Contractors who fit out data centres drill thousands of anchor holes straight down into finished concrete slabs. The work is slow and dusty, and is done kneeling. They need an autonomous concrete drilling robot that drives over the slab, stops on each surveyed point, drills it and takes the dust away. Its minder must be able to watch the bit with all guards shut.

A specialist builder of site machines, at home in sheet metal and machining, will make 150 a year. Tool dealers will sell and repair them. Works cost should stay under €25,000. There is €50,000 for tooling, and one welding bay without large fixtures.

The robot takes the SDS-max bits (18 mm shank) that crews own, and its position comes from the site's total station. It works indoors, dry, at 5 to 35 °C, among other trades.

| Need | Target or limit |
|---|---|
| Holes | 13 to 38 mm wide, up to 325 mm deep |
| Accuracy | within 4 mm of the point and 1° of square |
| Load at the bit | 350 N thrust; 40 N m when it jams |
| Jammed bit | freed by hand, without power |
| Length, width, height | 1,100, 800, 1,350 mm |
| Mass | 200 kg; 12 kg for each battery |
| Supply | 48 V, 2,300 W; 45 minutes' drilling per charge |
| Travel | 0.8 m/s forwards; ramps of 1 in 20 |
| Floor | 25 mm ground clearance; one wheel 15 mm out of plane; slab 4 mm high or low at the hole |
| Dust | H13 filter; 60 holes of 20 × 150 mm per emptying |
| People | touches nobody at more than 0.2 m/s or with more than 300 N |
| Stop functions | ISO 13849-1, PL d |

# The design

### What 350 N does to the base
The thrust tries to lift the drill end. I put the bit 85 mm behind the door face and the axles at 155 and 685 mm, so 350 N at the bit takes 350 × 600 / 530 = 396 N off the near axle. At an estimated 145 kg, shared evenly, that axle carries 711 N, and 315 N stays on the floor. Dust collection that leans on the slab with another 100 N leaves about 200 N. A much lighter robot would creep. For strength I use the full 200 kg: 490 N a wheel, doubled to about 1,000 N for bumps.

### Getting the bit over the point
An arm could reach several points from one stop, but at 600 mm reach the thrust alone puts 210 N m on its shoulder, and every joint adds error. All holes point down, so a fixed vertical feed is enough and the base does the positioning.

Two driven wheels and castors are cheaper, but must back off and approach again to correct a sideways miss. Four mecanum wheels shift the bit directly. The price is 40 rollers a robot.

Each 160 mm wheel has a 200 W servo with a brake and a 25:1 right-angle gearbox: 0.64 × 25 × 0.9 = 14 N m, or 175 N at the tread. Four give 700 N. A 200 kg robot on a 1 in 20 ramp needs 98 N, and about as much again for rolling. At 120 rpm it travels at 1 m/s. Two 6204 bearings take the wheel's load, so the gearbox shaft only turns. At the outer bearing the 20 mm axle sees 1,000 N × 35 mm and, at peak torque, the skewed rollers' side force of 375 N × 80 mm: 83 MPa in bending.

### Keeping four wheels down
On a rigid frame, one wheel 15 mm out of plane leaves another hanging, and mecanum steering needs all four. The case-end drives therefore share a cradle that rocks 3.2° each way on a 16 mm pin. Across the 600 mm track that is 33 mm. Sprung wheels would also follow the floor, but would let the drill end rise under thrust.

### A frame that finds its own shape
A tube frame needs a large welding fixture, which the shop lacks. I use laser-cut S235 plate, mostly 3 mm, whose tenons and slots locate the main plates. The screwed-on sheet covers don't carry the drill, so they are 2 mm 5052 aluminium, at about a third of steel's weight.

### Rails beside the hammer
A bought SDS-max hammer costs less than developing a percussion drive, and dealers can replace it. It reaches 205 mm behind the bit but only 47 mm to its right, so the rails stand there, about 160 mm from the bit. The feed pushes 114 mm from the bit; the thrust's 40 N m, over blocks 130 mm apart, is 153 N a block. A 40 N m jam adds 200 N a block. The size 20 guides are rated at 17.8 kN.

A rack with a 20 mm radius pinion needs 7 N m for 350 N, hence another gearbox. A 16 × 5 ball screw needs none: 2π × 1.27 N m / 5 mm × 0.9 gives 1,400 N, and the controller holds the thrust to 350 N. The nut floats between polyurethane springs, out of the blows' path. With the door open, a spanner on the screw's lower hexagon slips the motor brake at about 2 N m; 18 turns lift the hammer 90 mm off the bit, while the other hand holds the chuck's sleeve back.

The tip starts 72 mm up, and the bit has 20 mm of play in the chuck. Of the 481 mm stroke, 471 lie before the limit switch trips, which leaves 471 − 92 = 379 mm of depth with a 620 mm bit. A 570 mm bit starts 50 mm higher and reaches 329 mm, enough for 325 on a slab 4 mm low; a 470 mm stroke would end it at 318. At the bottom the hammer's motor stays 14 mm above the dust duct and the plate that carries it. Were they 11 mm higher, it would hit them as the feed's buffers give.

### Catching dust where it starts
A hood round the whole tower would need far more air. Instead a small foot comes down round the bit and stands on four feet. The gaps, 4 × 22 × 10 = 880 mm², let 30 l/s in at 34 m/s to sweep the hole's mouth. A spring between actuator and foot lets it seat on a slab from 10 mm low to 5 mm high. The foot also carries a hardened guide bush, changed with the bit size.

A stock hard case holds the fleece bag and H13 cartridge. A valve limits its vacuum to 12 kPa, and aluminium hoops brace its lid.

### From survey prism to bit
A head on two servo actuators keeps a prism turned to the total station. Screw friction alone could shift under hammering, so dowels fix the joints from head to chassis. A test hole then calibrates prism to bit.

### People around it
A safety scanner looks ahead. Its field reaches 500 mm; stopping from 1 m/s takes 305 mm. More scanners would cover the flanks and door end, but cost more, so there the robot creeps at 0.15 m/s with its push held to 250 N. Two stop buttons, a coded door switch and the scanner act through two channels. A 96 × 648 mm polycarbonate window shows the bit.

### Power and cables
Two 48 V, 24 Ah packs of 9.5 kg sit behind side doors. Hammer, turbine and 24 V converter draw 1,300 + 600 + 240 = 2,140 W. A wall with slit grommets parts the electrics from the drill bay. The hammer's cable hangs in a loop between two clips, and the tracker's wires pass its hollow pan actuator.

### What 150 a year pays for
Sheet parts are laser-cut or punched, and folded where needed. The feed's main plates are milled 6061. Ducts and the tracker's yoke and head are nylon, sintered without tools. The 6,000 rollers clearly earn a mould. Three ABS shells take moulds too; at this volume they are the weakest use of the tooling money.

### Assembly and service
The frame is welded and coated first. Rocker, drives, dust foot and the bench-built feed follow, then electrics, covers, tracker, tower, extractor, door and wheels. Packing strips take up the weldment's error between frame and tower. For a bit change the hammer rises, two thumb screws free the bush, and the bit tilts out.

### Check
- Holes: depth met with long bits, 379 mm with a 620 mm bit and 329 mm with a 570 mm one, which leaves 325 mm on a slab 4 mm low. It is missed with the common 540 and 520 mm bits, which reach 299 and 279 mm. A cure needs 50 mm more stroke, with a longer feed and a lower dust duct, which the model doesn't have yet; or would the buyer have crews fit longer bits? For width, the foot's seat takes a bush for each size from 13 to 38 mm.
- Accuracy: to be tested on a flat floor. Nothing levels the base, so 15 mm under one drill-end wheel leans the bit by 15 / 600 sideways and 7.5 / 530 lengthways, together 1.6°, and 1° is missed there. The prism, 804 mm up, then shifts 23 mm against the hole, so 4 mm is missed too unless the tilt sensor's reading corrects it; how closely it can has to be worked out. A cure needs powered jacks at both ends; they lift the base by up to 15 mm, so foot and feed must reach further down. Mass and cost have to be worked out before release; or would the buyer let the robot skip and report such points, going by its tilt sensor?
- Load at the bit: guides met; the base's grip is to be tested, as its reserve rests on an even weight split.
- Jammed bit: provided for; to be tested.
- Size: met, 968 × 717 × 1,208 mm with the door shut.
- Mass: 145 kg estimated, to be weighed; batteries met at 9.5 kg.
- Supply: met at 48 V and 2,140 W, plus a few watts for the slow feed. The packs' 2,304 Wh last 60 minutes at 2,300 W; driving will take some, so endurance is to be tested.
- Travel: met, 1 m/s; ramp force met.
- Floor: met, 31 mm clearance, 33 mm across the rocker, 10 mm low to 5 mm high at the hole.
- Dust: H13 met. With dust at twice the solid volume, 7 of the bag's 10 l hold 74 holes; the 60 asked are to be tested.
- Watching the bit: met; at full depth the minder must look down through the window's lower end.
- People: scanner field, 0.15 m/s and 250 N limits to be tested. The scanner looks out at least 250 mm up, over a leg or hand on the floor, so 0.2 m/s is missed there and it must sit lower before release; the model still has it on the nose deck.
- PL d: missed by the drop sensors' stop, see the weak spots; the other stops' level has to be worked out from failure rates and diagnostic coverage; they, and running at 5 to 35 °C, are to be tested.
- Cost: not costed, nor is the tooling; both must be priced against the €25,000 and €50,000 before release. The bought hammer and case, tenoned plates, single scanner and tool-free nylon parts serve it.

Weak spots: sideways and door-first travel is slow. The tracker pans only 110° each way, so the station must not stand behind the tower. If a case-end wheel drops off a slab edge, the rocker's buffer tab takes 980 × 300 / 163 = 1,800 N at 200 kg and bends for good; the drop sensors must prevent that. A robot going over the edge could hurt someone below, so before release their stop must also act through two channels, to PL d, and they must see the edge more than the 305 mm stopping distance ahead of the wheels, not 210 mm as now. Rated sensors cost more, and whether they see that far has to be worked out. The model has neither this change nor the check's jacks yet: it has no added reach for jacks, and its drop sensors see 210 mm ahead without the two-channel stop.

design.py (build123d, millimetres) builds the pieces and their assembly, and ends with product, the parts list, where each made piece names the folder of its shop programs. Its other words: bodies: what moves as one, the first standing still; joins: how the copies of a body hold; joints: a tree, each at 0 in the pose drawn; stops: copies that meet at the end of a range; couples: gears, screws, belts and cables; rolls: how it runs on the floor; springs: their two ends; order: each copy with the way it comes from, and how far; show: about six seconds of the product at work; along: threaded on before the wire is fixed; digs: goes into the ground; yearly: how many are made in a year; spec: the ratings, loads, sizes and flows of such a product; drives: what moves each axis; tools: tool points with their payload; unit: two parts of one bought reducer or screw; harnesses: wires and cables with their ends, holds and runs, cut to length. Part 1 of 6:

FILE: design.py
"""Autonomous floor-drilling robot: a mecanum base, a tower with a fed SDS-max hammer, a dust extractor and a tracking head.

x runs across, y from the door face (0) to the extractor end, z up from the floor. Plates and covers are drawn from that datum."""
import math
from collections import namedtuple
from functools import cache

from build123d import *


# Stock. Each sheet blank has its cut edges brushed to R0.2 to 0.5 before it is folded; they are drawn square
PLATE, SKIN, GAP = 3, 2, 0.5
SIDES, HANDED = (1, -1), {1: "Right", -1: "Left"}

# Dowel slots: the pin's travel each way, and its play across a milled and a laser-cut one
SLOT_TRAVEL, MILLED_PLAY, LASER_PLAY = 1, 0.04, 0.2

# Body
BODY_X, SHOULDER_X, TOP_X, CHIN_X = 335, 265, 240, 235
SILL_Z, CHIN_Z, SEAM_Z, WAIST_Z, SHOULDER_Z, DECK_Z = 35, 130, 208, 345, 395, 675
SEAM_Y, BACK_Y, BULKHEAD_Y, POST_Y, SHOULDER_END = 265, 530, 578, 622, 705
HATCH_Z = (60, 316)
HATCH_HINGE_Z, LATCH_AT = (130, 285), (322, 285)
CHANNEL_L, CHANNEL_DEEP, CHANNEL_Z = 265, 15, (148, 268)  # the hatch's stiffener
PAD_SPAN, PAD_Z, PAD_WINDOW = 190, 240, 34
HUMP_X, HUMP_EAVE, HUMP_Z = 97, 697, 743
HUMP_DOWEL, HUMP_DOWEL_L, HUMP_DOWEL_SEAT = 6, 16, 5.97  # pressed into the webs
NOSE_X, NOSE_CORNER, NOSE_Y, NOSE_BAND, NOSE_Z = 130, 820, 935, 140, 210
TRAY_X, TRAY_TIP, TRAY_CORNER, TRAY_Y, TRAY_RIM, TRAY_Z = 260, 125, 875, 940, 308, 335
VEE_X, VEE_Y, LIDAR_Y, LIDAR_W, LIDAR_SPAN = 60, 795, 843, 72, 56
PILLAR_AT, PILLAR_D = (240, 805), 12
ARCH_R = 88
LAMP_Z, LAMP_X, LAMP_Y = 331, 204, (152, 410, 668)
SONAR_X, SONAR_Z = 250, 186
STOP_AT, GREEN_AT, KEY_AT = (425, 634), (217, 200), (-220, 247)

# Chassis
WEB_X, WALL_Y, WALL_T, BRIDGE_Y, WEB_TOP = 190, 318.5, 1.5, 222, 694
WEB_OUT, FLOOR_TOP, RIB_Y, INNER_X = WEB_X + PLATE, SILL_Z + PLATE, SEAM_Y - SKIN, BODY_X - SKIN
GUIDE, GUIDE_Z, LEDGE_Z = 20, 100, {1: 238, -1: 262}
DOCK_Z, PACK_Z, PACK_LEAD = 250, (66, 310), 10
AXLE_RIB_L, AXLE_RIB_Z = 258, 120
TENON, TENON_PLAY, GROMMET_HOLE = 20, 0.1, 28
CORNER_SEAL_T, CORNER_SEAL_H, HOSE_COLLAR = 25, TRAY_Z - PLATE - NOSE_Z, (55, 10, 72)

# Tower and door
PACKING = 3  # tower and hump drop over the webs with this much room a side
TOWER_X, TOWER_Y, TOWER_Z = WEB_OUT + PACKING + SKIN, 222, 1170
BAY_ROOT, BAY_X, BAY_Y = 131, 96, 312
JAMB_X, JAMB_Z, LIP_X, LIP_Y, LIP_Z = 152, (42, 995), 123, 24, 978
DOOR_X, DOOR_Z, DOOR_DEEP = 147.5, (55, 992), 20
DOOR_PIVOT, DOOR_OPEN, DOOR_SWING, DOOR_HINGE_Z = (-149.75, -5), 110, 120, (215, 870)
WINDOW_X, WINDOW_Z, WINDOW_LAP, PANE = 48, (190, 838), 14, 4
STIFFENER, STIFFENER_Z, MAGNET_X = (276, 15, 70), (100, 945), 122
RIVET_AT = [(x, z) for x in (-88, -52, 52, 88) for z in (-22, 0, 22)]
GRIP_ENDS, GRIP_D, GRIP_OUT, GRIP_BEND, ROSE_D, ROSE_T = ((42, 920), (115, 1128)), 16, 44, 25, 52, 6
GRIP_SPAN = math.dist(*GRIP_ENDS)
MOULDED_WALL, DRAFT = 3, 1
POD_X, POD_Y, POD_Z, POD_DISC_D, POD_DISC_Y, POD_DISC_Z = 82, (237, 440), (1125, 1192, 1199), 92, 386, 1208
POD_WAY, POD_ROUND = (56, 1145), MOULDED_WALL / 2

# Louvres: length, width, height
TOWER_LOUVRE, SIDE_LOUVRE, FRONT_LOUVRE = (70, 12, 4), (70, 14, 6), (84, 12, 4)

# Wheels
WHEEL_R, WHEEL_X, AXLE_Y = 80, 300, (155, 685)
ROLLERS, ROLLER_CIRCLE, ROLLER_L, ROLLER_END_D, ROLLER_SKEW = 10, 66, 63, 21.2, 45
TAB_SPAN, TAB_REACH, TAB_W, WHEEL_T, WHEEL_BEND = 73, 13, 11, 4, 1.5
CORE_D, CORE_WALL, CORE_BORE, ROLLER_PIN, THRUST_D, THRUST_T, ROLLER_FLOAT = 16, 3.5, 10, 8, 15, 2, 0.5
GROOVE_D, GROOVE_W, GROOVE_Z = 14, 4, [7 * k for k in (2, 1, 0, -1, -2)]
ROLLER_PIN_L = TAB_SPAN - 2 * (WHEEL_T + THRUST_T)
CORE_L = ROLLER_PIN_L - 2 - ROLLER_FLOAT
HUB_D, HUB_SPIGOT, HUB_CIRCLE, HUB_BOSS, HUB_CAP, HUB_DOWEL = 82, 63, 73, 40, 52, 4
PLATE_FACE = (TAB_SPAN / 2 + TAB_REACH) * math.sin(math.radians(ROLLER_SKEW))
# Wheel drive, measured outward from the gearbox flange
SERVO, SERVO_PILOT, SERVO_CIRCLE, SERVO_SHAFT = 60, 50, 70, 14
AXLE_D, BEARING_D, BEARING_W, BEARING_AT, SLEEVE_L, END_FLOAT = 20, 47, 14, (34, 68), 20, 0.2
HOUSING_FLANGE, HOUSING_END, AXLE_END, KEY_SEAT = 13, 95, 149.5, (110, 142)
KEY_W, KEY_FLOOR, KEYWAY_TOP, SERVO_KEY = 6, AXLE_D / 2 - 3.5, AXLE_D / 2 + 2.8, 5  # DIN 6885
HUB_FLOOR = BEARING_AT[1] + BEARING_W + SLEEVE_L - (WHEEL_X - WEB_X)
MOTOR_IN, MOTOR_L = 88, 155
ROCKER_W, ROCKER_TOP, ROCKER_BOSS, BUFFER_X, PIVOT_D, PIVOT_CHEEK, ROCK = 41, 152, 46, 163, 16, 6, 3.2
BUSH_SEAT, BUSH_FLANGE, SHIM = 20, 2, 2  # each pack of shims is made up to suit the welded fork, from none to 4
PIN_REACH = ROCKER_BOSS + BUSH_FLANGE + SHIM + 0.2 + PIVOT_CHEEK
KEEL_X, KEEL_Z, KEEL_LAP, KEEL_TOE, FORK_Z = 21, 118, 165, (30, 4), 58

# Drill
BIT_Y, BIT_D, BIT_L, CHUCK_Z, FLUTE_LEAD, FLUTE_TURNS = 85, 19, 620, 622, 32, 15
BIT_HEAD = BIT_D + 0.4  # across the carbide, 0.2 to 0.55 over size
SHANK_L, BIT_PLAY, SLEEVE_PULL = 90, 20, 15  # SDS-max; the bit hangs at the lower end of its play
BIT_TIP = CHUCK_Z + SHANK_L - BIT_PLAY - BIT_L
NECK_D, NECK_Z, STRAP_X, STRAP_Z, STRAP_SPAN, CLAMP_T = 70, 757, 49, 925, 36, 14
# Feed
# A 329 hole with a 570 bit takes 471 of the stroke, and a bit change 10 of the rise. The switches trip OVERRUN ahead of the buffers, which can give 11.
STROKE, RAISE, OVERRUN, LEAD = 481, 25, 10, 5
SPINE_X, SPINE_Y, SPINE_Z = 178, (25, 217), (244, 1105)
GUSSET_W, GUSSET_T, GUSSET_Y = 30, 10, (32, 210)
END_Y = (GUSSET_Y[0] - GUSSET_T / 2, GUSSET_Y[1] + GUSSET_T / 2)
RAIL_Y, RAIL_Z, RAIL_L, RAIL_PITCH, RAIL_W, RAIL_H, BLOCK_STEEL = (62, 162), 635, 780, 60, 20, 30, 50.5
BLOCK_Z, CARRIAGE_Y, CARRIAGE_Z = (775, 905), (39, 185), (745, 935)
CARRIAGE_X, CRADLE_X, SPACER_T = (136, SPINE_X - RAIL_H), (81, 91), 20
SCREW_AT, NUT_Z, NUT_CIRCLE, BELT_SPAN, PULLEY_R = (114, 112), (820, 860), 38, 65, 18.5
FLOAT_SPAN, FLOAT_PIN, FLOAT_SEAT, PIN_FLOOR, PIN_PLAY, PIN_THREAD = 84, 10, 12, 5, 1, 16
FLOAT_PIN_L = BLOCK_Z[1] - BLOCK_Z[0] + SPACER_T - 2 * PIN_FLOOR - PIN_PLAY
ISOLATOR_L = NUT_Z[0] - BLOCK_Z[0] - SPACER_T / 2
MOTOR_AT = (SCREW_AT[0], SCREW_AT[1] + BELT_SPAN)
MOTOR_T, MOTOR_EARS, EAR_W, JACK_Y, JACK_TAB = 5, 96, 24, 201, 222
HEAD_TOP, FOOT_PLATE_Z = SPINE_Z[1] + 20, SPINE_Z[0] - 12
BELT_Z = HEAD_TOP + 17
FIXED_SEAT, FLOATING_SEAT, NUT_SEAT, NIP = 28, 26, 29, 0.3
HAND_HEX, HAND_HEX_L = 8, 12
SCREW_SHOULDER, PULLEY_Z = HEAD_TOP + NIP - 16, BELT_Z - 7
BUMP_AT, BUMP_D, BUMP_H = (144, SCREW_AT[1]), 30, 20
BRACKET_Z, BRACKET_T, BRACKET_BEND = CARRIAGE_Z[1] + RAISE + BUMP_H, 6, 2

# Dust foot and air path
FOOT_Z, FOOT_X, FOOT_Y, FOOT_LID, FOOT_CLEAR = (115, 143), 45, (49, 208), 8, 62
FOOT_TOP = FOOT_Z[1] + FOOT_LID
# The actuator overruns on a spring, so the foot seals on a slab from 10 low to 5 high
FOOT_DROP, FOOT_GIVE = FOOT_CLEAR + 10, 15
FOOT_SPRING = {"wire": 1.6, "outer": 15, "active_coils": 8, "free_length": 44, "fitted_length": 35}
ARM_W, ARM_T, LUG_T, FOOT_WASHER_T = 50, 15, 5, 3
CUP_SEAT, GUIDE_SEAT, GUIDE_PLAY, GUIDE_BORE, GUIDE_FLANGE, THUMB_SPAN = 52, 48, 0.04, BIT_D + 0.8, 6, 61
GUIDE_L = 32 if BIT_D < 30 else 28  # a wide nose ends higher, to let the air over the cup's rim
GUIDE_FLARE, GUIDE_CONE = 2, 15
CUP_L, AIR_NOTCH, TUFTS = FOOT_Z[0] - FOOT_CLEAR, (22, 10), 24
RISER_Y, RISER_D, RISER_WALL, RISER_L = 178, 35, 1.5, 110
PIPE_D, PIPE_BORE, SPIGOT_L = 40, 36, 28
RISER_FLOAT, RISER_SEAL_D, RISER_SEAL_T, DUCT_DECK = 3, 49, 5, 3
DUCT_X, DUCT_Y, DUCT_Z = 52, 148, (158, 367)
BRIDGE_Z = (DUCT_Z[1] - 36, DUCT_Z[1])
MAST_Y, MAST_Z, LIFT_X, LIFT_RAIL_Z, LIFT_RAIL_L, LIFT_BLOCK_Z, LIFT_EYES = 130, (125, 990), -108, 220, 180, 250, (430, 690)
MAST_EDGE, STAY_Y, STAY_Z = LIFT_X + 24, 256, (128, 400)
LUG_Z = LIFT_EYES[0] - FOOT_SPRING["fitted_length"]
HOSE_X, HOSE_Z, HOSE_D, HOSE_BORE, HOSE_BEND = -218, (340, 425), 38, 32, 60
HOSE_WAY_Z = HOSE_Z[1] - 4  # where it passes the mid rib
BOX_X, BOX_Y, BOX_Z = 185, (560, 850), 457
CASE_X, CASE_Y, CASE_SPLIT, CASE_TOP, CASE_WALL, CATCH_X = 248, (574, 906), 516, 672, 3, 170
SILENCER_AT, SILENCER_D, SILENCER_L = (153, BOX_Y[1], 378), 56, 80
TURBINE_AT, INLET_Y, RELIEF_AT, GAUGE_AT = (85, 725), 690, (215, 690), (32, 803)
INLET_D, INLET_BORE, INLET_SPIGOT, INLET_EAR, SPOUT_L = 36, 31, 32, 51, 14
BAG_X, BAG_Y, BAG_Z, BAG_WALL, BAG_COLLAR, BAG_PORT_AT = (-243, -3), (615, 865), (463, 645), 1.5, 4, (-186, 618)
FILTER_D, FILTER_L, FILTER_SEAT, FILTER_COLLAR, FILTER_SQUEEZE = 140, 185, 118, 18, 1.5
HOOP_X, HOOP_DEEP, STRINGER_Y, STRINGER_W = (-150, -50, 50, 150), 22, (-24, 24), 16
HOOP_PLAY, HOOK_PLAY = 0.5, 1  # the lid's room on each side of its hoops, and in the tub's hooks

# Tracker
TRACKER_Y, PLINTH_Z, TILT_Z = 435, 757, 865
CHEEK_X, CHEEK_T, SEAT_T, CAP_X, CAP_WALL, HEAD_X = 26, 5, 4, 95, 2.5, 22
ACTUATOR_CIRCLES, ACTUATOR_NOSE, TILT_SEAT, TRUNNION_D = (52, 27), 8, 31.95, 23
ACTUATOR_D, PAN_SEAT_D, PAN_FLANGE, PAN_FLANGE_T, PAN_CIRCLE = 60, 68, 98, 6, 84
YOKE_Z = PLINTH_Z - SEAT_T + ACTUATOR_NOSE
CHEEK = [(-40, -104), (40, -104), (70, -62), (70, 62), (32, 107), (-32, 107), (-70, 62), (-70, -62)]
HEAD = [(-25, -80), (60, -88), (90, -85), (95, -36), (78, -32), (76, 10), (66, 52), (30, 94), (-25, 94), (-62, 55), (-62, -45)]
LENS_Z, TURNTABLE_D = -14, 124

# Electrics, as x and z on the panel
PANEL_Y, PANEL_X, PANEL_Z, PANEL_T, BOARD_LIFT, BOARD_T = 339, 178, (120, 675), 4, 8, 1.6
SHELF_Y, LACING_Y, LACING_Z, LACING_W, LACING_PITCH = 362, 503, (225, 402, 615), 30, 12
DRIVE_X, SHUNT_X, DRIVE_Z = (60, -120, 0, -60, 120), 90, 220
POWER_BOARD, POWER_AT = (340, 130), (0, 355)
CONTROL_BOARD, CONTROL_AT = (170, 110), (-85, 575)
CONTACTOR_AT = [(x, 465) for x in (-146, 4, -46, -96)]  # hammer, turbine, drives, main
CONVERTER_AT, COMPUTER_AT, RELAY_AT = (102, 462), (95, 575), (-88, 652)

X, Y, Z = Vector(1, 0, 0), Vector(0, 1, 0), Vector(0, 0, 1)
CUT = Mode.SUBTRACT
ON_END = (Align.CENTER, Align.CENTER, Align.MIN)
PITCH = {3: 0.5, 4: 0.7, 5: 0.8, 6: 1, 8: 1.25}
CLEARANCE = {3: 3.4, 3.5: 3.9, 4: 4.5, 5: 5.5, 6: 6.6, 8: 9}
COUNTERBORE = {3.5: 8, 4: 8.25, 5: 10, 6: 11, 8: 15}


# ---------------------------------------------------------------- Features

def at(point, way=Z, across=None):
    """The place whose z axis points along way."""
    return Location(Plane(Vector(point), x_dir=across, z_dir=way))


def both(half):
    """A symmetric outline from its right half."""
    return [*half, *((-p[0], *p[1:]) for p in reversed(half))]


def oblong(us, vs):
    return [(us[0], vs[0]), (us[1], vs[0]), (us[1], vs[1]), (us[0], vs[1])]


def around(middle, half):
    return middle - half, middle + half


def bolt_circle(d, count=4, start=45):
    return [(d / 2 * math.cos(a), d / 2 * math.sin(a)) for a in (math.radians(start + 360 * k / count) for k in range(count))]


def on(axis, level, outline):
    """An outline as points in space, on the plane square to that axis."""
    return [Vector({"x": (level, u, v), "y": (u, level, v), "z": (u, v, level)}[axis]) for u, v in outline]


def spot(place, *point):
    return (place * Pos(*point)).position


def heading(place, way=Z):
    return spot(place, *way) - place.position


def prism(axis, outline, start, end, mode=Mode.ADD, r=0):
    """Sketches an outline square to an axis and extrudes it from start to end."""
    low = min(start, end)
    with BuildSketch({"x": Plane.YZ.offset(low), "y": Plane.XZ.offset(-low), "z": Plane.XY.offset(low)}[axis]) as section:
        Polygon(*outline, align=None)
        if r:
            fillet(section.vertices(), r)
    extrude(section.sketch, amount=abs(end - start), dir={"x": X, "y": Y, "z": Z}[axis], mode=mode)


def block(xs, ys, zs, mode=Mode.ADD, r=0):
    prism("z", oblong(xs, ys), *zs, mode, r)


def drafted(axis, outline, start, end, mode=Mode.ADD, r=0, angle=DRAFT):
    """A prism that narrows from start to end, so that it leaves its mould."""
    way = {"x": X, "y": Y, "z": Z}[axis]
    with BuildPart() as form:
        prism(axis, outline, start, end, r=r)
        draft(form.faces().sort_by(Axis((0, 0, 0), way))[1:-1], Plane(way * start, z_dir=way * (end - start)), angle)
    add(form.part, mode=mode)


def drafted_boss(points, way, d, length, mode=Mode.ADD, angle=DRAFT):
    """A boss or cored hole that widens along way."""
    with Locations(*(at(p, way) for p in points)):
        Cone(d / 2, d / 2 + length * math.tan(math.radians(angle)), length, align=ON_END, mode=mode)


def inside_corners(shape):
    """The sharp edges where two faces close on air."""
    normals = {}
    for face in shape.faces():
        for edge in face.edges():
            normals.setdefault(edge, []).append(face.normal_at(edge @ 0.5))
    return [edge for edge, n in normals.items() if n[0].get_angle(n[-1]) > 10 and shape.is_inside(edge @ 0.5 + (n[0] - n[-1]).normalized() / 5)]


def boss(points, way, d, length, mode=Mode.ADD):
    with Locations(*(at(p, way) for p in points)):
        Cylinder(d / 2, length, align=ON_END, mode=mode)


def bore(points, way, d, length):
    boss(points, way, d, length, CUT)


def turned(profile, mode=Mode.ADD):
    """Revolves (radius, z) points about z."""
    with BuildSketch(Plane.XZ) as section:
        Polygon(*profile, align=None)
    revolve(section.sketch, Axis.Z, mode=mode)


def lofted(rows, mode=Mode.ADD):
    """Lofts rounded rectangles (z, x range, y range, radius)."""
    sections = []
    for z, xs, ys, r in rows:
        with BuildSketch(Plane.XY.offset(z)) as section:
            with Locations((sum(xs) / 2, sum(ys) / 2)):
                RectangleRounded(xs[1] - xs[0], ys[1] - ys[0], r)
        sections.append(section.sketch)
    loft(sections, ruled=True, mode=mode)


def piped(points, bend, d, inside=0, mode=Mode.ADD):
    """Sweeps a tube or a rod along straight runs with round bends."""
    with BuildLine() as path:
        FilletPolyline(*points, radius=bend)
    with BuildSketch(Plane(points[0], z_dir=Vector(points[1]) - Vector(points[0]))) as section:
        Circle(d / 2)
        if inside:
            Circle(inside / 2, mode=CUT)
    sweep(section.sketch, path.wire(), mode=mode)


def wall(axis, a, b, start, end):
    """The face that the line a to b sweeps along an axis."""
    return on(axis, start, [a, b]) + on(axis, end, [b, a])


def rim(face):
    return list(zip(face, face[1:] + face[:1]))


def normal(face):
    return sum((a.cross(b) for a, b in rim(face)), Vector()).normalized()


def shared_edge(parent, child):
    """Where two faces meet: a point, the direction, and the stretch of each face's edge along it."""
    for a, b in rim(parent):
        along = (b - a).normalized()
        for ends in rim(child):
            reach = [(p - a).dot(along) for p in ends]
            if all((p - a).cross(along).length < 0.01 for p in ends) and min(max(reach), (b - a).length) - max(min(reach), 0) > 1:
                return a, along, [0, (b - a).length], reach


def folded(t, inward, *faces, bend=1):
    """Sheet metal from its faces drawn to sharp corners. The metal lies inward of the first face;
    each further face hangs on an earlier one by an inner radius of bend times t, with reliefs where the edge runs on."""
    faces = [[Vector(p) for p in face] for face in faces]
    if normal(faces[0]).dot(inward) > 0:
        faces[0].reverse()
    bends = []
    for j in range(1, len(faces)):
        i, (a, along, first, second) = next((i, edge) for i in range(j) if (edge := shared_edge(faces[i], faces[j])))
        if second[0] < second[1]:
            faces[j].reverse()
        into = {i: normal(faces[i]).cross(along), j: along.cross(normal(faces[j]))}
        angle = normal(faces[i]).get_signed_angle(normal(faces[j]), along)
        radius = (bend + 1) * t if angle > 0 else -bend * t
        bends.append((i, a, along, into, {i: first, j: sorted(second)}, angle, radius, radius * math.tan(math.radians(angle / 2))))
    flats, solids = [Face(Wire.make_polygon(face)) for face in faces], []
    for i, a, along, into, edges, angle, radius, setback in bends:
        ends = [max(e[0] for e in edges.values()), min(e[1] for e in edges.values())]
        for k, edge in edges.items():
            runs_on = [abs(edge[n] - ends[n]) > 4 * t for n in (0, 1)]
            strips = [([(ends if runs_on[n] else edge)[n] + way * t for n, way in enumerate((-1, 1))], setback)]
            strips += [((ends[n], ends[n] + way * t), setback + t) for n, way in enumerate((-1, 1)) if runs_on[n]]
            for stretch, depth in strips:
                flats[k] -= Face(Wire.make_polygon([a + along * u + into[k] * v for u, v in oblong(stretch, (-0.01, depth))]))
        for _, b, other, other_into, _, _, _, other_setback in bends:
            for k in into.keys() & other_into.keys():
                lean = along.dot(other_into[k])
                n = lean < 0
                clear_by = (a + along * ends[n] + into[k] * setback - b).dot(other_into[k])
                if abs(lean) > 0.3 and -t < clear_by < other_setback:
                    ends[n] += (other_setback - clear_by) / lean
        out, root = normal(faces[i]), a + into[i] * setback
        section = Face(Wire.make_polygon([root + along * u - out * v for u, v in oblong(ends, (0, t))]))
        solids.append(Solid.revolve(section, abs(angle), Axis(root - out * radius, along * math.copysign(1, angle))))
    solids += [Solid.extrude(flat.faces().sort_by(SortBy.AREA)[-1], normal(face) * -t) for flat, face in zip(flats, faces)]
    add(solids[0].fuse(*solids[1:], tol=1e-4))


def louvres(places, size):
    """Louvres that open downward; each place lies on the sheet's outer face."""
    length, width, height = size
    with BuildPart() as hood:
        prism("x", [(-width / 2, 0), (width / 2, 0), (-width / 2, height)], -length / 2, length / 2)
        prism("y", both([(length / 2, 0), (length / 2 - height, height)]), -width, width, Mode.INTERSECT)
    add([place * hood.part for place in places])
    add([place * Pos(0, 0, -SKIN) * hood.part for place in places], mode=CUT)


class Fixing:
    """A set of like screws, nuts or dowels: the points where they bear (a dowel's leading end), and the way that they go in."""
    places = {}

    def __init__(self, kind, points, way):
        self.points, self.way = [Vector(p) for p in points], Vector(way).normalized()
        self.d, self.length = (float(n) for n in (kind.split()[-1].lstrip("M") + "x0").split("x")[:2])
        earlier = Fixing.places.setdefault(kind, [])
        self.names = [f"{kind}-{len(earlier) + n + 1}" for n in range(len(points))]
        earlier += [at(p, -self.way) for p in self.points]

    def nuts(self, kind, grip):
        return Fixing(kind, [p + self.way * grip for p in self.points], -self.way)


def clear(*sets, sunk=0):
    """Clearance holes, counterbored if the heads are sunk."""
    for s in sets:
        bore(s.points, s.way, CLEARANCE[s.d], s.length)
        if sunk:
            bore(s.points, -s.way, COUNTERBORE[s.d], sunk)


def thread(points, way, d, depth):
    """Tapped holes, with the tap drill's run-out."""
    bore(points, way, d, depth)
    bore(points, way, round(d - PITCH[d] + 0.01, 1), depth + 3 * PITCH[d])


def tap(*sets, past=2):
    for s in sets:
        thread(s.points, s.way, s.d, s.length + past)


def pilot(*sets):
    """Pilot holes for thread-forming screws."""
    for s in sets:
        bore(s.points, s.way, 0.8 * s.d, s.length + 2)


def ream(*sets, past=2):
    """H7 holes for dowels."""
    for s in sets:
        bore([p + s.way * past for p in s.points], -s.way, s.d, s.length + 2 * past)


def dowel_slot(point, way, toward, width, length):
    """It points toward the joint's other close fit, and takes up the scatter of their distance."""
    with BuildSketch(Plane(point, x_dir=toward - point, z_dir=way)) as section:
        SlotCenterToCenter(2 * SLOT_TRAVEL, width)
    extrude(section.sketch, amount=length, mode=CUT)


def ream_and_slot(dowels, past=2, play=MILLED_PLAY):
    """An H7 hole for the first dowel of each pair, and a slot for the second."""
    ends, length = [p + dowels.way * past for p in dowels.points], dowels.length + 2 * past
    bore(ends[::2], -dowels.way, dowels.d, length)
    for first, second in zip(ends[::2], ends[1::2]):
        dowel_slot(second, -dowels.way, first, dowels.d + play, length)


def clinch(*sets):
    for s in sets:
        bore(s.points, s.way, CLINCH[s.d][0], PLATE)


CLINCH = {4: (5.4, 7.9, 2), 5: (6.4, 8.7, 2), 6: (8.7, 11, 4)}  # shank, body and height of self-clinching nuts


def slant_x(z):
    """The outer face of the upper body."""
    return SHOULDER_X + (TOP_X - SHOULDER_X) * (z - SHOULDER_Z) / (DECK_Z - SHOULDER_Z)


def slant(side, y, z):
    return at((side * slant_x(z), y, z), (side * (DECK_Z - SHOULDER_Z), 0, SHOULDER_X - TOP_X), Y * side)


def hump_z(x):
    return HUMP_EAVE + (HUMP_Z - HUMP_EAVE) * (TOWER_X - x) / (TOWER_X - HUMP_X)


# ---------------------------------------------------------------- Places

CORNERS = [(side, y) for y in AXLE_Y for side in SIDES]
HANDS = (1, -1, -1, 1)  # wheels of one hand stand on opposite corners
DRIVES = [at((side * WEB_X, y, WHEEL_R), X * side, Y if y == AXLE_Y[0] else Z) for side, y in CORNERS]
WHEELS = [drive * Pos(0, 0, WHEEL_X - WEB_X) for drive in DRIVES]


def roller_place(hand, k):
    return Rot(0, 0, 360 / ROLLERS * (k + 0.5)) * Pos(ROLLER_CIRCLE, 0, 0) * Rot(-hand * ROLLER_SKEW, 0, 0)


def both_ends(places, span):
    """Two places for each, span apart and looking away from each other."""
    return [place * Rot(flip, 0, 0) * Pos(0, 0, span / 2) for place in places for flip in (0, 180)]


ROLLER_PLACES = [wheel * roller_place(hand, k) for wheel, hand in zip(WHEELS, HANDS) for k in range(ROLLERS)]
PIVOT = at((0, AXLE_Y[1], WHEEL_R), Y, X)
SWING = Pos(*DOOR_PIVOT, 0) * Rot(0, 0, -DOOR_OPEN) * Pos(-DOOR_PIVOT[0], -DOOR_PIVOT[1], 0)
GRIP_WAY = Vector(0, *(b - a for a, b in zip(*GRIP_ENDS))).normalized()
ROSES = [at((side * TOWER_X, *end), X * side, GRIP_WAY) for side in SIDES for end in GRIP_ENDS]
HAMMER = Pos(0, BIT_Y, CHUCK_Z)
RAILS = [at((SPINE_X, y, RAIL_Z), -X, Z) for y in RAIL_Y]
LIFT_RAIL = at((LIFT_X, MAST_Y, LIFT_RAIL_Z), -Y, Z)
BLOCKS = [*(at((SPINE_X, y, z), -X, Z) for y in RAIL_Y for z in BLOCK_Z), at((LIFT_X, MAST_Y, LIFT_BLOCK_Z), -Y, Z)]
BLOCK_HOLES = oblong((-18, 18), (-16, 16))
SPACERS = [at((*SCREW_AT, z), way, X) for z, way in zip(BLOCK_Z, (Z, -Z))]
FLOAT_PINS = [Pos(SCREW_AT[0], y, sum(NUT_Z) / 2) for y in around(SCREW_AT[1], FLOAT_SPAN / 2)]
ARM_Y = MAST_Y - RAIL_H
LIFT = Pos(LIFT_X, ARM_Y + 8, LIFT_EYES[0])
RISER_SEAL = Pos(0, RISER_Y, DUCT_Z[0] + DUCT_DECK)
TILT = Pos(0, TRACKER_Y, TILT_Z)
ACTUATORS = [Pos(0, TRACKER_Y, PLINTH_Z - SEAT_T), at((CHEEK_X + SEAT_T, TRACKER_Y, TILT_Z), -X, Y)]
PRISM = TILT * at((1.5, *((a + b) / 2 for a, b in zip(*HEAD[2:4]))), Vector(0, *(b - a for a, b in zip(*HEAD[2:4]))).cross(X), X)
HATCH_HINGES = [at((side * BODY_X, BULKHEAD_Y - 1, z), X * side, Y) for side in SIDES for z in HATCH_HINGE_Z]
LATCHES = [at((side * BODY_X, *LATCH_AT), X * side, Z) for side in SIDES]
PACK_Y = (RIB_Y + BULKHEAD_Y) / 2
HATCH_STIFFENERS = [at((side * INNER_X, PACK_Y, PAD_Z), -X * side, -Y * side) for side in SIDES]
PACKS = [at((side * WEB_OUT, PACK_Y, DOCK_Z), Z, X * side) for side in SIDES]
PACK_GUIDES = [at((side * WEB_OUT, y, z - PLATE / 2), Z * side * way, X * side)
               for y, way in ((RIB_Y, 1), (BULKHEAD_Y, -1)) for side in SIDES for z in (GUIDE_Z, LEDGE_Z[-side * way])]
PACK_PADS = [at((side * INNER_X, y, PAD_Z), -X * side, Y) for side in SIDES for y in around(PACK_Y, PAD_SPAN / 2)]
DOCKS = [at((side * WEB_X, PACK_Y, DOCK_Z), -X * side, Y) for side in SIDES]
NOSE_EDGE = Vector(BODY_X - NOSE_X, NOSE_CORNER - NOSE_Y).normalized()
NOSE_OUT = Z.cross(NOSE_EDGE)


def on_nose(side, x, z):
    """A place on the nose's slanting side, or under its band on the chin."""
    under = max(0, NOSE_BAND - z)
    point, way = Vector(NOSE_X, NOSE_Y, z) + NOSE_EDGE * ((x - NOSE_X) / NOSE_EDGE.X) - NOSE_OUT * under, NOSE_OUT - Z * bool(under)
    return at((side * point.X, point.Y, z), (side * way.X, way.Y, way.Z))


SONARS = [*(at((side * SONAR_X, 0, SONAR_Z), -Y) for side in SIDES), *(on_nose(side, SONAR_X, SONAR_Z) for side in SIDES), at((0, NOSE_Y, NOSE_BAND + 22), Y)]
CHIN = at((0, NOSE_Y - 62, NOSE_BAND - 62), Y - Z, X)
LAMPS = [place for side in SIDES for place in (at((side * LAMP_X, 0, LAMP_Z), -Y, X), *(at((side * BODY_X, y, LAMP_Z), X * side, Y) for y in LAMP_Y))]
GREENS = [Pos(side * GREEN_AT[0], GREEN_AT[1], DECK_Z) for side in SIDES]
STOPS = [slant(side, *STOP_AT) for side in SIDES]
KEY_SWITCH = at((KEY_AT[0], 0, KEY_AT[1]), -Y, X)
# The limit switches stand beside the feed's path, 2 from the steel sides of the rail blocks
LIMITS = [at((SPINE_X - GUSSET_W / 2, GUSSET_Y[1] - GUSSET_T / 2, z + s * (BLOCK_STEEL / 2 + travel - OVERRUN)), -Y, -Z * s)
          for z, s, travel in ((BLOCK_Z[1], 1, RAISE), (BLOCK_Z[0], -1, STROKE))]
INTERLOCK = at((112, END_Y[0] + 13, FOOT_PLATE_Z), -Z, -X)
DOOR_TAG = at((INTERLOCK.position.X, SKIN, FOOT_PLATE_Z - 9), Y, X)
HOLE_CAMERAS = [at((side * WEB_X, 62, 165), -X * side, Z) for side in SIDES]
# A drop sensor at each corner looks down and outward. The nose pair sees the floor from 210 ahead of its wheels, and the door pair from the wheels' sides outward; from 1 m/s the robot takes 305 to stop, so the nose pair must see further before release
RIB_CHIN = (Vector(CHIN_X - 3, FLOOR_TOP), Vector(328, CHIN_Z + 2))
CHIN_WAY = (RIB_CHIN[1] - RIB_CHIN[0]).normalized()
DROP_AT = RIB_CHIN[1] - CHIN_WAY * 34
DROP_SENSORS = [*(at((side * DROP_AT.X, 24, DROP_AT.Y), (side * CHIN_WAY.Y, 0, -CHIN_WAY.X), Y) for side in SIDES), *(on_nose(side, 282, 115) for side in SIDES)]
TOWER_LOUVRES = [at((side * TOWER_X, TOWER_Y / 2, 712 + 26 * k), X * side, Y * side) for side in SIDES for k in range(6)]
SIDE_LOUVRES = {side: [slant(side, 400, 456 + 29 * k) for k in range(4)] for side in SIDES}
FRONT_LOUVRES = {side: [at((side * 250, 0, z), -Y, X) for z in zs] for side, zs in ((1, (262, 286)), (-1, (276, 300)))}


def panel(x, z, lift=0):
    """A place on the electrics panel, seen from behind: its y points up, its z to the extractor."""
    return at((x, PANEL_Y + lift, z), Y, -X)


def board_holes(size):
    """The power board has six more, beside its studs."""
    u, v = size[0] / 2 - 5, size[1] / 2 - 5
    more = [(92, v), (92, -v), (u, 14)] if size == POWER_BOARD else []
    return [(0, v), (0, -v), *both([(u, v), (u, -v), *more])]


def rail_holes(length):
    return [RAIL_PITCH * (k + 0.5) - length / 2 for k in range(length // RAIL_PITCH)]


BOARD_POSTS = [spot(panel(*place), *p, 0) for place, size in ((POWER_AT, POWER_BOARD), (CONTROL_AT, CONTROL_BOARD)) for p in board_holes(size)]
LACING_BARS = [at((0, LACING_Y, z), way, X) for z, way in zip(LACING_Z, (Z, -Y, -Y))]
DECK_STRIPS = [Location(), Pos(0, 0, 2 * (DECK_Z - SKIN) - PLATE) * Rot(0, 180, 0)]
STAYS = [Pos(0, 0, z) for z in STAY_Z]
CORNER_SEALS = [Pos(0, 0, NOSE_Z + CORNER_SEAL_H / 2) * Rot(0, flip, 0) for flip in (0, 180)]
TOW_RING = Pos(0, NOSE_Y - 44, NOSE_Z)
LIDAR, LIDAR_SUPPLY = Pos(0, LIDAR_Y, NOSE_Z), (-12, -13, 0)
RELIEF, GAUGE = Pos(*RELIEF_AT, BOX_Z + CASE_WALL), at((*GAUGE_AT, BOX_Z - SKIN), -Z)
LID_ROOF = Pos(0, sum(CASE_Y) / 2, CASE_TOP - CASE_WALL)
BAG_PORT, FILTER = at((BAG_PORT_AT[0], INLET_Y, BAG_PORT_AT[1]), X), Pos(*TURBINE_AT, BOX_Z + CASE_WALL)
ADAPTER_X, CLIP_Y, CLIP_D, CLIP_H, CLIP_ARM, CLIP_T = 47, 268, 13, 8.8, 14, 1.8  # DIN 3016
CABLE_CLIPS = [at((-WEB_X, CLIP_Y, 600), X, Y), at((-ADAPTER_X, CLIP_Y, 1010), -X, Y)]

# Each cable leaves the electrics bay through a slit grommet that closes on it
Way = namedtuple("Way", "host grommet place")
UPPER_WAYS, WAY_Z = (-135, 70, 135), 688
GROMMETS = {"Motor grommet": (21, WALL_T), "Hammer grommet": (CLIP_D, WALL_T), "Feed grommet": (10, WALL_T), "Camera grommet": (4, WALL_T),
            "Lidar grommet": (15, PLATE), "Large grommet": (8, PLATE), "Medium grommet": (6, PLATE), "Small grommet": (4, PLATE), "Blind grommet": (0, PLATE)}  # bore and wall
WAYS = {
    **{f"motor {s}": Way("Bay wall", "Motor grommet", at((s * (WEB_X - MOTOR_IN), WALL_Y, WHEEL_R), Y)) for s in SIDES},
    **{f"hole camera {s}": Way("Bay wall", "Camera grommet", at((s * 25, WALL_Y, WHEEL_R), Y)) for s in SIDES},
    **{name.lower(): Way("Bay wall", f"{name} grommet", at((x, WALL_Y, WAY_Z), Y)) for name, x in zip(("Hammer", "Camera", "Feed"), UPPER_WAYS)},
    "web 1": Way("Right web", "Medium grommet", at((WEB_X, 290, 520), X)), "web -1": Way("Left web", "Small grommet", at((-WEB_X, 200, 520), -X)),
    "rib 1": Way("Right mid rib", "Medium grommet", at((212, RIB_Y, 590), -Y)), "rib -1": Way("Left mid rib", "Large grommet", at((-212, RIB_Y, 590), -Y)),
    **{f"lamp {s}": Way("Bulkhead", "Small grommet", at((s * 285, BULKHEAD_Y, 336), Y)) for s in SIDES},
    **{f"side {s}": Way(f"{HANDED[s]} mid rib", "Small grommet", at((s * 285, RIB_Y, 336), -Y)) for s in SIDES},
    "deck": Way("Nose deck", "Large grommet", Pos(-35, 768, NOSE_Z - PLATE)), "rocker pin": Way("Bulkhead", "Blind grommet", at((0, BULKHEAD_Y + PLATE, WHEEL_R), -Y)),
    "lidar": Way("Vee wall", "Lidar grommet", at((0, VEE_Y, NOSE_Z + 18), -Y)), "nose camera": Way("Vee wall", "Small grommet", at((0, VEE_Y, TRAY_Z - 21), -Y)),
    "turbine": Way("Tray", "Large grommet", Pos(-28, 640, TRAY_Z - PLATE)), "gauge": Way("Tray", "Small grommet", Pos(20, 615, TRAY_Z - PLATE))}

# The chassis plates find each other by laser-cut tenons and slots: the plate's places, and each tenon's x, y and z
IN_WEB, IN_BULKHEAD, IN_DECK = {s: (s * WEB_X, s * WEB_OUT) for s in SIDES}, (BULKHEAD_Y, BULKHEAD_Y + PLATE), (NOSE_Z - PLATE, NOSE_Z)
HERE = [Location()]


def spaced(*middles):
    return [around(middle, TENON / 2) for middle in middles]


NARROWEST_SLOT = 2  # that the laser cuts in the chassis plate
TENONS = {
    **{f"web {s}": (HERE, [*((IN_WEB[s], ys, (SILL_Z, FLOOR_TOP)) for ys in spaced(350, 530)), *((IN_WEB[s], IN_BULKHEAD, zs) for zs in spaced(140, 300)),
                           *((IN_WEB[s], (SKIN, SKIN + PLATE), zs) for zs in spaced(150, 400, 620))]) for s in SIDES},
    **{f"mid rib {s}": (HERE, [(IN_WEB[s], (RIB_Y - PLATE, RIB_Y), zs) for zs in spaced(190, 480, 640)]) for s in SIDES},
    **{name: (HERE, [(IN_WEB[s], (WALL_Y + WALL_T - width, WALL_Y + WALL_T), zs) for s in SIDES for zs in spaced(120, 380, 640)])
       for name, width in (("bay wall", WALL_T), ("bay wall slot", NARROWEST_SLOT))},
    "bridge": (HERE, [(IN_WEB[s], (BRIDGE_Y, BRIDGE_Y + PLATE), *spaced(sum(BRIDGE_Z) / 2)) for s in SIDES]),
    "lacing bar": (LACING_BARS, [(IN_WEB[s], around(0, LACING_W / 2), (-PLATE, 0)) for s in SIDES]),
    "deck strip": (DECK_STRIPS, [(IN_WEB[1], ys, (DECK_Z - SKIN - PLATE, DECK_Z - SKIN)) for ys in spaced(110, 400)]),
    "mast stay": (STAYS, [(IN_WEB[-1], ys, (-PLATE, 0)) for ys in spaced(155, 230)]),
    "pack guide": (PACK_GUIDES, [(xs, (-PLATE, 0), around(0, PLATE / 2)) for xs in spaced(30, 90)]),
    "nose deck": (HERE, [(xs, IN_BULKHEAD, IN_DECK) for xs in spaced(-250, 250)]),
    "vee wall": (HERE, [(xs, (VEE_Y - PLATE, VEE_Y), IN_DECK) for xs in spaced(-38, 38)]),
    "pivot cheek": ([Pos(PIVOT.position + Y * s * (PIN_REACH - PIVOT_CHEEK / 2)) for s in (-1, 1)],
                    [(xs, around(0, PIVOT_CHEEK / 2), [z - WHEEL_R for z in IN_DECK]) for xs in spaced(-35, 35)])}


def tenons(name):
    for sizes in TENONS[name][1]:
        block(*sizes)


def slots(*names):
    for places, boxes in map(TENONS.get, names):
        for sizes in boxes:
            with Locations(*(place * Pos(*(sum(ends) / 2 for ends in sizes)) for place in places)):
                Box(*(abs(b - a) + 2 * TENON_PLAY for a, b in sizes), mode=CUT)


def ways(host):
    for way in WAYS.values():
        if way.host == host:
            bore([way.place.position], heading(way.place), GROMMET_HOLE, PLATE)


# ---------------------------------------------------------------- Screws and nuts
# The hammer shakes everything: each metal thread without a lock nut gets medium threadlocker.

HOUSING_SCREWS = [Fixing("Cap screw M5x20", [spot(d, *p, HOUSING_FLANGE) for p in bolt_circle(SERVO_CIRCLE)], -heading(d)) for d in DRIVES]
HUB_SCREWS = [[Fixing("Button screw M4x10", [spot(w, *p, face * PLATE_FACE) for p in bolt_circle(HUB_CIRCLE)], heading(w) * -face) for face in SIDES] for w in WHEELS]
HUB_DOWELS = [[Fixing("Dowel 4x10", [spot(w, HUB_CIRCLE / 2, 0, face * (PLATE_FACE - 10))], heading(w) * -face) for face in SIDES] for w in WHEELS]
ROLLER_SCREWS = [Fixing("Button screw M5x16", [end.position], -heading(end)) for end in both_ends(ROLLER_PLACES, TAB_SPAN)]
AXLE_SCREWS = [Fixing("Button screw M8x30", [spot(w, 0, 0, HUB_CAP + 2)], -heading(w)) for w in WHEELS]
BUFFER_NUTS = Fixing("Nut M8", [(s * BUFFER_X, AXLE_Y[1], ROCKER_TOP - PLATE) for s in SIDES], Z)
TOW_NUT = Fixing("Nut M8", [spot(TOW_RING, 0, 0, -PLATE)], Z)
CHIN_SCREWS = Fixing("Button screw M5x8", [spot(CHIN, *p, 0) for p in oblong((-25, 25), (-25, 25))], -heading(CHIN))
CHIN_NUTS = CHIN_SCREWS.nuts("Clinch nut M5", SKIN)
SPINE_SCREWS = Fixing("Cap screw M8x16", on("x", WEB_OUT, [(y, z) for y in (100, 196) for z in (310, 480, 650)]), -X)
SPINE_DOWELS = Fixing("Dowel 6x16", on("x", SPINE_X, [(130, z) for z in (310, 650)]), -X)
GUSSET_HOLES = [SPINE_Z[0] + 85 + 170 * k for k in range(5)]
GUSSET_SCREWS = Fixing("Cap screw M5x20", on("x", WEB_X - 6, [(y, z) for y in GUSSET_Y for z in GUSSET_HOLES]), -X)
# The front rail is pushed against three dowels; the carriage sets the other parallel to it
RAIL_DOWELS = Fixing("Dowel 6x16", on("x", WEB_X, [(RAIL_Y[0] - RAIL_W / 2 - 3, RAIL_Z + u) for u in rail_holes(RAIL_L)[::6]]), X)
RAIL_SCREWS = Fixing("Cap screw M5x20", [spot(r, u, 0, 9) for r in RAILS for u in rail_holes(RAIL_L)], X)
END_HOLES = [((SPINE_X + WEB_X) / 2, y) for y in (45, 112, 198)]
HEAD_SCREWS = Fixing("Cap screw M6x35", on("z", HEAD_TOP, END_HOLES), -Z)
FOOT_PLATE_SCREWS = Fixing("Cap screw M6x25", on("z", FOOT_PLATE_Z, END_HOLES), Z)
# Screws in the gussets' ends take the prying off those in the spine: 3.7 kN each at the feed's peak
BRACE_HOLES = [(SPINE_X - GUSSET_W + 8, y) for y in GUSSET_Y]
HEAD_BRACES, FOOT_BRACES = (Fixing("Cap screw M5x30", on("z", z, BRACE_HOLES), way) for z, way in ((HEAD_TOP, -Z), (FOOT_PLATE_Z, Z)))
FOOT_DOWELS, HEAD_DOWELS = (Fixing("Dowel 6x16", [(END_HOLES[0][0], y, z + 8 * s) for y in (80, 180)], Z * s) for z, s in zip(SPINE_Z, SIDES))
CARRIAGE_SCREWS = Fixing("Cap screw M5x12", [spot(b, *p, RAIL_H + 6.5) for b in BLOCKS[:4] for p in BLOCK_HOLES], X)
# The ball nut has play in its block; its screws are tightened last, through the upper spacer, once it has found its place on the screw
NUT_SCREWS = Fixing("Cap screw M5x20", [(SCREW_AT[0] + u, SCREW_AT[1] + v, NUT_Z[1] + 10) for u, v in bolt_circle(NUT_CIRCLE)], -Z)
RETAINER_SCREWS = Fixing("Button screw M4x10", [(SCREW_AT[0] + u, SCREW_AT[1] + v, HEAD_TOP + NIP + PLATE) for u, v in bolt_circle(39)], -Z)
MOTOR_SCREWS = Fixing("Button screw M5x12", [(MOTOR_AT[0] + u, MOTOR_AT[1] + v, HEAD_TOP + MOTOR_T) for u, v in bolt_circle(SERVO_CIRCLE)], -Z)
TENSION_SCREWS = Fixing("Cap screw M5x20", on("z", HEAD_TOP + MOTOR_T + THRUST_T, oblong(around(MOTOR_AT[0], MOTOR_EARS / 2), around(MOTOR_AT[1], 14))), -Z)
JACK_SCREW = Fixing("Cap screw M5x25", [(MOTOR_AT[0] - MOTOR_EARS / 2, JACK_Y + 25, HEAD_TOP - 14)], -Y)
JACK_NUT = Fixing("Nut M5", [(p.X, JACK_TAB - MOTOR_T, p.Z) for p in JACK_SCREW.points], Y)
STOP_SCREWS = Fixing("Cap screw M8x16", on("x", SPINE_X - BRACKET_T, [(y, BRACKET_Z + 34) for y in around(SCREW_AT[1], 18)]), X)
LIMIT_SCREWS = Fixing("Button screw M4x10", [spot(p, u, 0, 3) for p in LIMITS for u in (-21, 21)], Y)
SPACER_BOLTS, SPACER_PINS = around(0, 65), around(0, 26)
# The float pins are screwed to the lower spacer. The draw screws take 4 of thread on the free isolators, pull the upper spacer down until its dowels line up with the carriage, and stay in
PIN_SCREWS, DRAW_SCREWS = (Fixing(kind, [spot(spacer, *p, -SPACER_T / 2) for p in bolt_circle(FLOAT_SPAN, 2, 90)], heading(spacer))
                           for kind, spacer in zip(("Cap screw M5x12", "Cap screw M5x20"), SPACERS))
CRADLE_SCREWS = Fixing("Cap screw M8x65", on("x", CRADLE_X[0], [(SCREW_AT[1] + v, z) for v in SPACER_BOLTS for z in BLOCK_Z]), X)
CARRIAGE_DOWELS, CRADLE_DOWELS = (Fixing("Dowel 6x16", on("x", x - 8 * s, [(SCREW_AT[1] + v, z) for z in BLOCK_Z for v in SPACER_PINS]), -X * s)
                                  for x, s in zip((CARRIAGE_X[0], CRADLE_X[1]), SIDES))
SADDLE_SCREWS = Fixing("Cap screw M6x25", on("x", CRADLE_X[1], [(BIT_Y + dy, NECK_Z) for dy in (10, 44)]), -X)
STRAP_SCREWS = Fixing("Cap screw M6x50", on("x", CRADLE_X[1], [(y, STRAP_Z) for y in around(BIT_Y, STRAP_SPAN / 2)]), -X)
NECK_SCREWS = Fixing("Cap screw M6x25", on("y", BIT_Y - 12, [(x, NECK_Z) for x in around(0, NECK_D / 2 + 14)]), Y)
HAMMER_SCREW = Fixing("Button screw M8x20", [(-STRAP_X, BIT_Y - 10, STRAP_Z)], X)
CLIP_SCREWS = [Fixing("Button screw M5x8", [spot(p, CLIP_ARM, 0, CLIP_T)], -heading(p)) for p in CABLE_CLIPS]
MAST_SCREWS = Fixing("Button screw M5x8", on("x", -WEB_OUT, [(MAST_Y - 16, z) for z in (160, 400, 640)]), X)
MAST_NUTS = MAST_SCREWS.nuts("Clinch nut M5", 2 * PLATE)
STAY_HOLES = [(x, 13) for x in around(LIFT_X, 17)]
STAY_SCREWS = Fixing("Button screw M5x8", [spot(stay, x, MAST_Y + 2 * PLATE, z) for stay in STAYS for x, z in STAY_HOLES], -Y)
LIFT_RAIL_SCREWS = Fixing("Cap screw M5x20", [spot(LIFT_RAIL, u, 0, 9) for u in rail_holes(LIFT_RAIL_L)], Y)
LIFT_RAIL_NUTS = LIFT_RAIL_SCREWS.nuts("Nut M5", 9 + PLATE)
ARM_SCREWS = Fixing("Cap screw M5x20", [spot(BLOCKS[4], *p, RAIL_H + ARM_T) for p in BLOCK_HOLES], Y)
ARM_ENDS = [(x, ARM_Y - ARM_T / 2) for x in around(LIFT_X, 14)]
LUG_SCREWS = Fixing("Cap screw M6x16", on("z", LUG_Z, ARM_ENDS), -Z)
LIFT_SCREWS = Fixing("Button screw M5x10", [(LIFT_X, MAST_Y + PLATE, z) for z in (LIFT_EYES[0] + 70, LIFT_EYES[1] - 20)], -Y)
FOOT_SCREWS = Fixing("Cap screw M6x25", on("z", FOOT_Z[1] - FOOT_WASHER_T, ARM_ENDS), Z)
THUMB_SCREWS = on("z", FOOT_TOP + GUIDE_FLANGE, [(x, BIT_Y) for x in around(0, THUMB_SPAN / 2)])
LID_SCREWS = Fixing("Cap screw M4x16", on("z", FOOT_TOP, oblong(around(0, FOOT_X - 10), (FOOT_Y[0] + 10, FOOT_Y[1] - 10))), -Z)

DUCT_SCREWS = Fixing("Tapping screw 3.5x13", on("y", BRIDGE_Y + PLATE, [(x, DUCT_Z[1] - 7) for x in around(0, DUCT_X - 10)]), -Y)
DUCT_CLIP = at((0, DUCT_Y, DUCT_Z[1] - 13), -Y, X)
DUCT_COVER_SCREWS = [Fixing("Tapping screw 3.5x13", [spot(DUCT_CLIP, 0, 0, SKIN)], Y),
                     *(Fixing("Tapping screw 3.5x13", [(s * DUCT_X, BRIDGE_Y - 14, DUCT_Z[0] + 7)], -X * s) for s in SIDES)]
JAMB_SCREWS = {s: Fixing("Button screw M4x6", on("x", s * JAMB_X, [(13, z) for z in (70, 360, 650)]), X * s) for s in SIDES}
DOOR_HINGE_SCREWS = Fixing("Button screw M4x6", on("y", LIP_Y - 2, [(-134, z + dz) for z in DOOR_HINGE_Z for dz in (-9, 9)]), Y)
DOOR_HINGE_NUTS = DOOR_HINGE_SCREWS.nuts("Clinch nut M4", 2 + SKIN)
LEAF_HOLES = [(x, z) for z in DOOR_HINGE_Z for x in (-125, -108)]
PANE_HOLES = [(x, z) for x in around(0, WINDOW_X + WINDOW_LAP / 2) for z in (WINDOW_Z[0] - 7, sum(WINDOW_Z) / 2, WINDOW_Z[1] + 7)]
LEAF_SCREWS = Fixing("Button screw M4x10", [spot(SWING, x, 0, z) for x, z in LEAF_HOLES], heading(SWING, Y))
PANE_SCREWS = Fixing("Button screw M4x16", [spot(SWING, x, 0, z) for x, z in PANE_HOLES], heading(SWING, Y))
LEAF_NUTS, PANE_NUTS = LEAF_SCREWS.nuts("Lock nut M4", 2 * SKIN), PANE_SCREWS.nuts("Lock nut M4", 2 * SKIN + PANE)
KNOB_AT = (100, 0, 690)
KNOB_SCREW = Fixing("Button screw M4x10", [spot(SWING, Vector(KNOB_AT) + Y * SKIN)], -heading(SWING, Y))
INTERLOCK_HOLES = [(u, 0, 8) for u in (-11, 11)]
INTERLOCK_SCREWS = Fixing("Cap screw M4x16", [spot(INTERLOCK, *p) for p in INTERLOCK_HOLES], Z)
TAG_SCREWS = Fixing("Button screw M4x10", [spot(SWING * DOOR_TAG, u, 0, -SKIN) for u, _, _ in INTERLOCK_HOLES], heading(SWING, Y))
RIVETS = Fixing("Rivet 3x17", [spot(SWING, x, 0, z + dz) for z in STIFFENER_Z for x, dz in RIVET_AT], heading(SWING, Y))
FRONT_SCREWS = {1: [Fixing("Button screw M6x10", on("y", 0, [(x, z) for x in (201, 223) for z in (48, 72, 218, 242)]), Y), Fixing("Button screw M4x6", on("y", 0, [(312, 197)]), Y)],
                -1: [Fixing("Button screw M4x6", on("y", 0, [(-201, 60), (-175, 197), (-312, 197), (-175, 219), (-312, 219)]), Y)]}
FRONT_NUTS = FRONT_SCREWS[1][0].nuts("Clinch nut M6", SKIN + PLATE)
RETURN_SCREWS = {s: Fixing("Button screw M4x6", on("y", SEAM_Y, [(s * 320, z) for z in (120, 190, 226, 310)]), -Y) for s in SIDES}
FLANK_SCREWS = {s: Fixing("Button screw M4x6", on("x", s * (WEB_OUT + SKIN), [(y, SHOULDER_Z + 12) for y in (290, 475)]), -X * s) for s in SIDES}
DECK_SCREWS = {s: Fixing("Button screw M4x6", on("z", DECK_Z, [(s * 220, y) for y in (40, 300, 495)]), -Z) for s in SIDES}
SLANT_SCREWS = {s: Fixing("Button screw M4x6", [slant(s, RIB_Y - 17, 414).position], -heading(slant(s, 0, 0))) for s in SIDES}
TOWER_HOLES = [(y, DECK_Z + 10) for y in around(TOWER_Y / 2, 66)]
TOWER_SCREWS = {1: Fixing("Button screw M5x16", on("x", TOWER_X, TOWER_HOLES), -X), -1: Fixing("Button screw M5x12", on("x", -TOWER_X, TOWER_HOLES), X)}
TOWER_NUTS = TOWER_SCREWS[-1].nuts("Clinch nut M5", SKIN + PACKING + PLATE)
# The screw under the louvres goes on through the web, into the spine on the right and the mast on the left
TIE_SCREWS = {s: Fixing(kind, [(s * TOWER_X, TOWER_Y / 2, TOWER_HOLES[0][1])], -X * s) for s, kind in zip(SIDES, ("Button screw M5x16", "Button screw M5x12"))}
HUMP_SCREWS = {s: Fixing("Button screw M4x8", on("x", s * TOWER_X, [(y, DECK_Z + 9) for y in (280, 490)]), -X * s) for s in SIDES}
HUMP_DOWELS = {s: at((s * TOWER_X, TRACKER_Y, DECK_Z + 9), -X * s) for s in SIDES}
BACK_SCREWS = Fixing("Button screw M4x6", on("y", BACK_Y + SKIN, oblong(around(0, 177), (420, 645))), -Y)
POST_SCREWS = {s: Fixing("Button screw M4x10", on("x", s * (BODY_X + 3), [(BULKHEAD_Y + 14, z + dz) for z in HATCH_HINGE_Z for dz in (-13, 13)]), -X * s) for s in SIDES}
HATCH_SCREWS = {s: Fixing("Button screw M4x10", [p - Y * 30 for p in POST_SCREWS[s].points], -X * s) for s in SIDES}
HATCH_NUTS = {s: HATCH_SCREWS[s].nuts("Clinch nut M4", 3 + SKIN) for s in SIDES}
ROSE_SCREWS = [Fixing("Button screw M5x8", [spot(r, *p, -SKIN) for p in bolt_circle(38, 2, 90)], heading(r)) for r in ROSES]
PENDANT_BUTTON = (TOWER_X + 17, 92, 1105)
PENDANT_SCREWS = Fixing("Button screw M5x8", on("x", TOWER_X - SKIN, [(172, z) for z in (1000, 1070)]), X)
POD_SCREWS = Fixing("Button screw M4x10", on("z", TOWER_Z + 3, oblong((-50, 50), (255, 295))), -Z)
POD_NUTS = POD_SCREWS.nuts("Clinch nut M4", 3 + SKIN)
COVER_SCREWS = Fixing("Tapping screw 3.5x13", on("z", POD_Z[1] + 3, oblong(around(0, POD_X - 12), (POD_Y[0] + 14, POD_Y[1] - 50))), -Z)
DEPTH_CAMERAS = [Pos(0, TRAY_Y - 12, TRAY_Z - PLATE - 12), at((0, POD_Y[1] - 19, POD_Z[0] + 15), -Z, -X)]
CAMERA_SCREWS = [Fixing("Button screw M4x10", [spot(c, u, 0, 15) for u in (-40, 40)], -heading(c)) for c in DEPTH_CAMERAS]
PILLARS = [(s * PILLAR_AT[0], PILLAR_AT[1]) for s in SIDES]
VEE = [Vector(INNER_X - 4, POST_Y), Vector(VEE_X, VEE_Y)]
VEE_IN = Z.cross(VEE[1] - VEE[0]).normalized()
VEE_HOLES = [VEE[0] + (VEE[1] - VEE[0]) * share + VEE_IN * 17 for share in (0.55, 0.9)]
TRAY_SCREWS = Fixing("Button screw M5x10", [(s * p.X, p.Y, TRAY_Z) for s in SIDES for p in VEE_HOLES], -Z)
PILLAR_SCREWS = [Fixing("Button screw M5x10", on("z", z, PILLARS), way) for z, way in ((NOSE_Z - PLATE, Z), (TRAY_Z, -Z))]
LIDAR_SCREWS = Fixing("Button screw M4x10", on("z", NOSE_Z - PLATE, [(x, LIDAR_Y) for x in around(0, LIDAR_SPAN / 2)]), Z)
BOX_SCREWS = Fixing("Button screw M5x10", on("z", TRAY_Z + SKIN, oblong(around(0, BOX_X + 13), (745, 830))), -Z)
BOX_NUTS = BOX_SCREWS.nuts("Clinch nut M5", SKIN + PLATE)
TUB_SCREWS = Fixing("Button screw M5x10", on("z", BOX_Z + CASE_WALL, [*oblong(around(0, 162), (605, 825)), *oblong((-130, -30), (680, 780)), (40, 825)]), -Z)
TUB_NUTS = TUB_SCREWS.nuts("Clinch nut M5", CASE_WALL + SKIN)
STRINGER_SCREWS = Fixing("Button screw M4x8", [spot(LID_ROOF, *p, CASE_WALL) for p in oblong(around(0, CATCH_X), STRINGER_Y)], -Z)  # under the handles
TURBINE_SCREWS = Fixing("Button screw M5x16", [(TURBINE_AT[0] + u, TURBINE_AT[1] + v, BOX_Z + CASE_WALL + 3) for u, v in bolt_circle(100)], -Z)
INLET_SCREWS = Fixing("Tapping screw 3.5x16", [(HOSE_X, y, BOX_Z + CASE_WALL + 3) for y in (INLET_Y + 28, INLET_Y + 44)], -Z)
SILENCER_SCREWS = Fixing("Tapping screw 3.5x9.5", [Vector(SILENCER_AT) + (0, -SKIN, dz) for dz in (-21, 21)], Y)
GRILLE_X, GRILLE_Z, GRILLE_T, GRILLE_SEAT, EXHAUST_X = 73, (350, 440), 11, 5, 60
GRILLE_SCREWS = Fixing("Button screw M4x10", on("y", BOX_Y[1] + GRILLE_SEAT, [(x, sum(GRILLE_Z) / 2) for x in around(0, EXHAUST_X + 7)]), -Y)
GRILLE_NUTS = GRILLE_SCREWS.nuts("Clinch nut M4", GRILLE_SEAT + SKIN)
RADIO = at((0, BACK_Y + SKIN, 710), Y, -X)
RADIO_SCREWS = Fixing("Button screw M4x10", [spot(RADIO, u, 0, -SKIN) for u in (-45, 45)], Y)
PLINTH_SCREWS = Fixing("Tapping screw 3.5x9.5", on("z", HUMP_Z - SKIN, oblong((-58, 58), around(TRACKER_Y, 58))), Z)
CASE_SCREWS = [Fixing("Cap screw M3x10", [spot(a, *p, SEAT_T) for p in bolt_circle(ACTUATOR_CIRCLES[0])], -heading(a)) for a in ACTUATORS]
OUTPUT_SCREWS = [Fixing("Cap screw M3x10", [spot(a, *p, ACTUATOR_NOSE + SEAT_T) for p in bolt_circle(ACTUATOR_CIRCLES[1])], -heading(a)) for a in ACTUATORS]
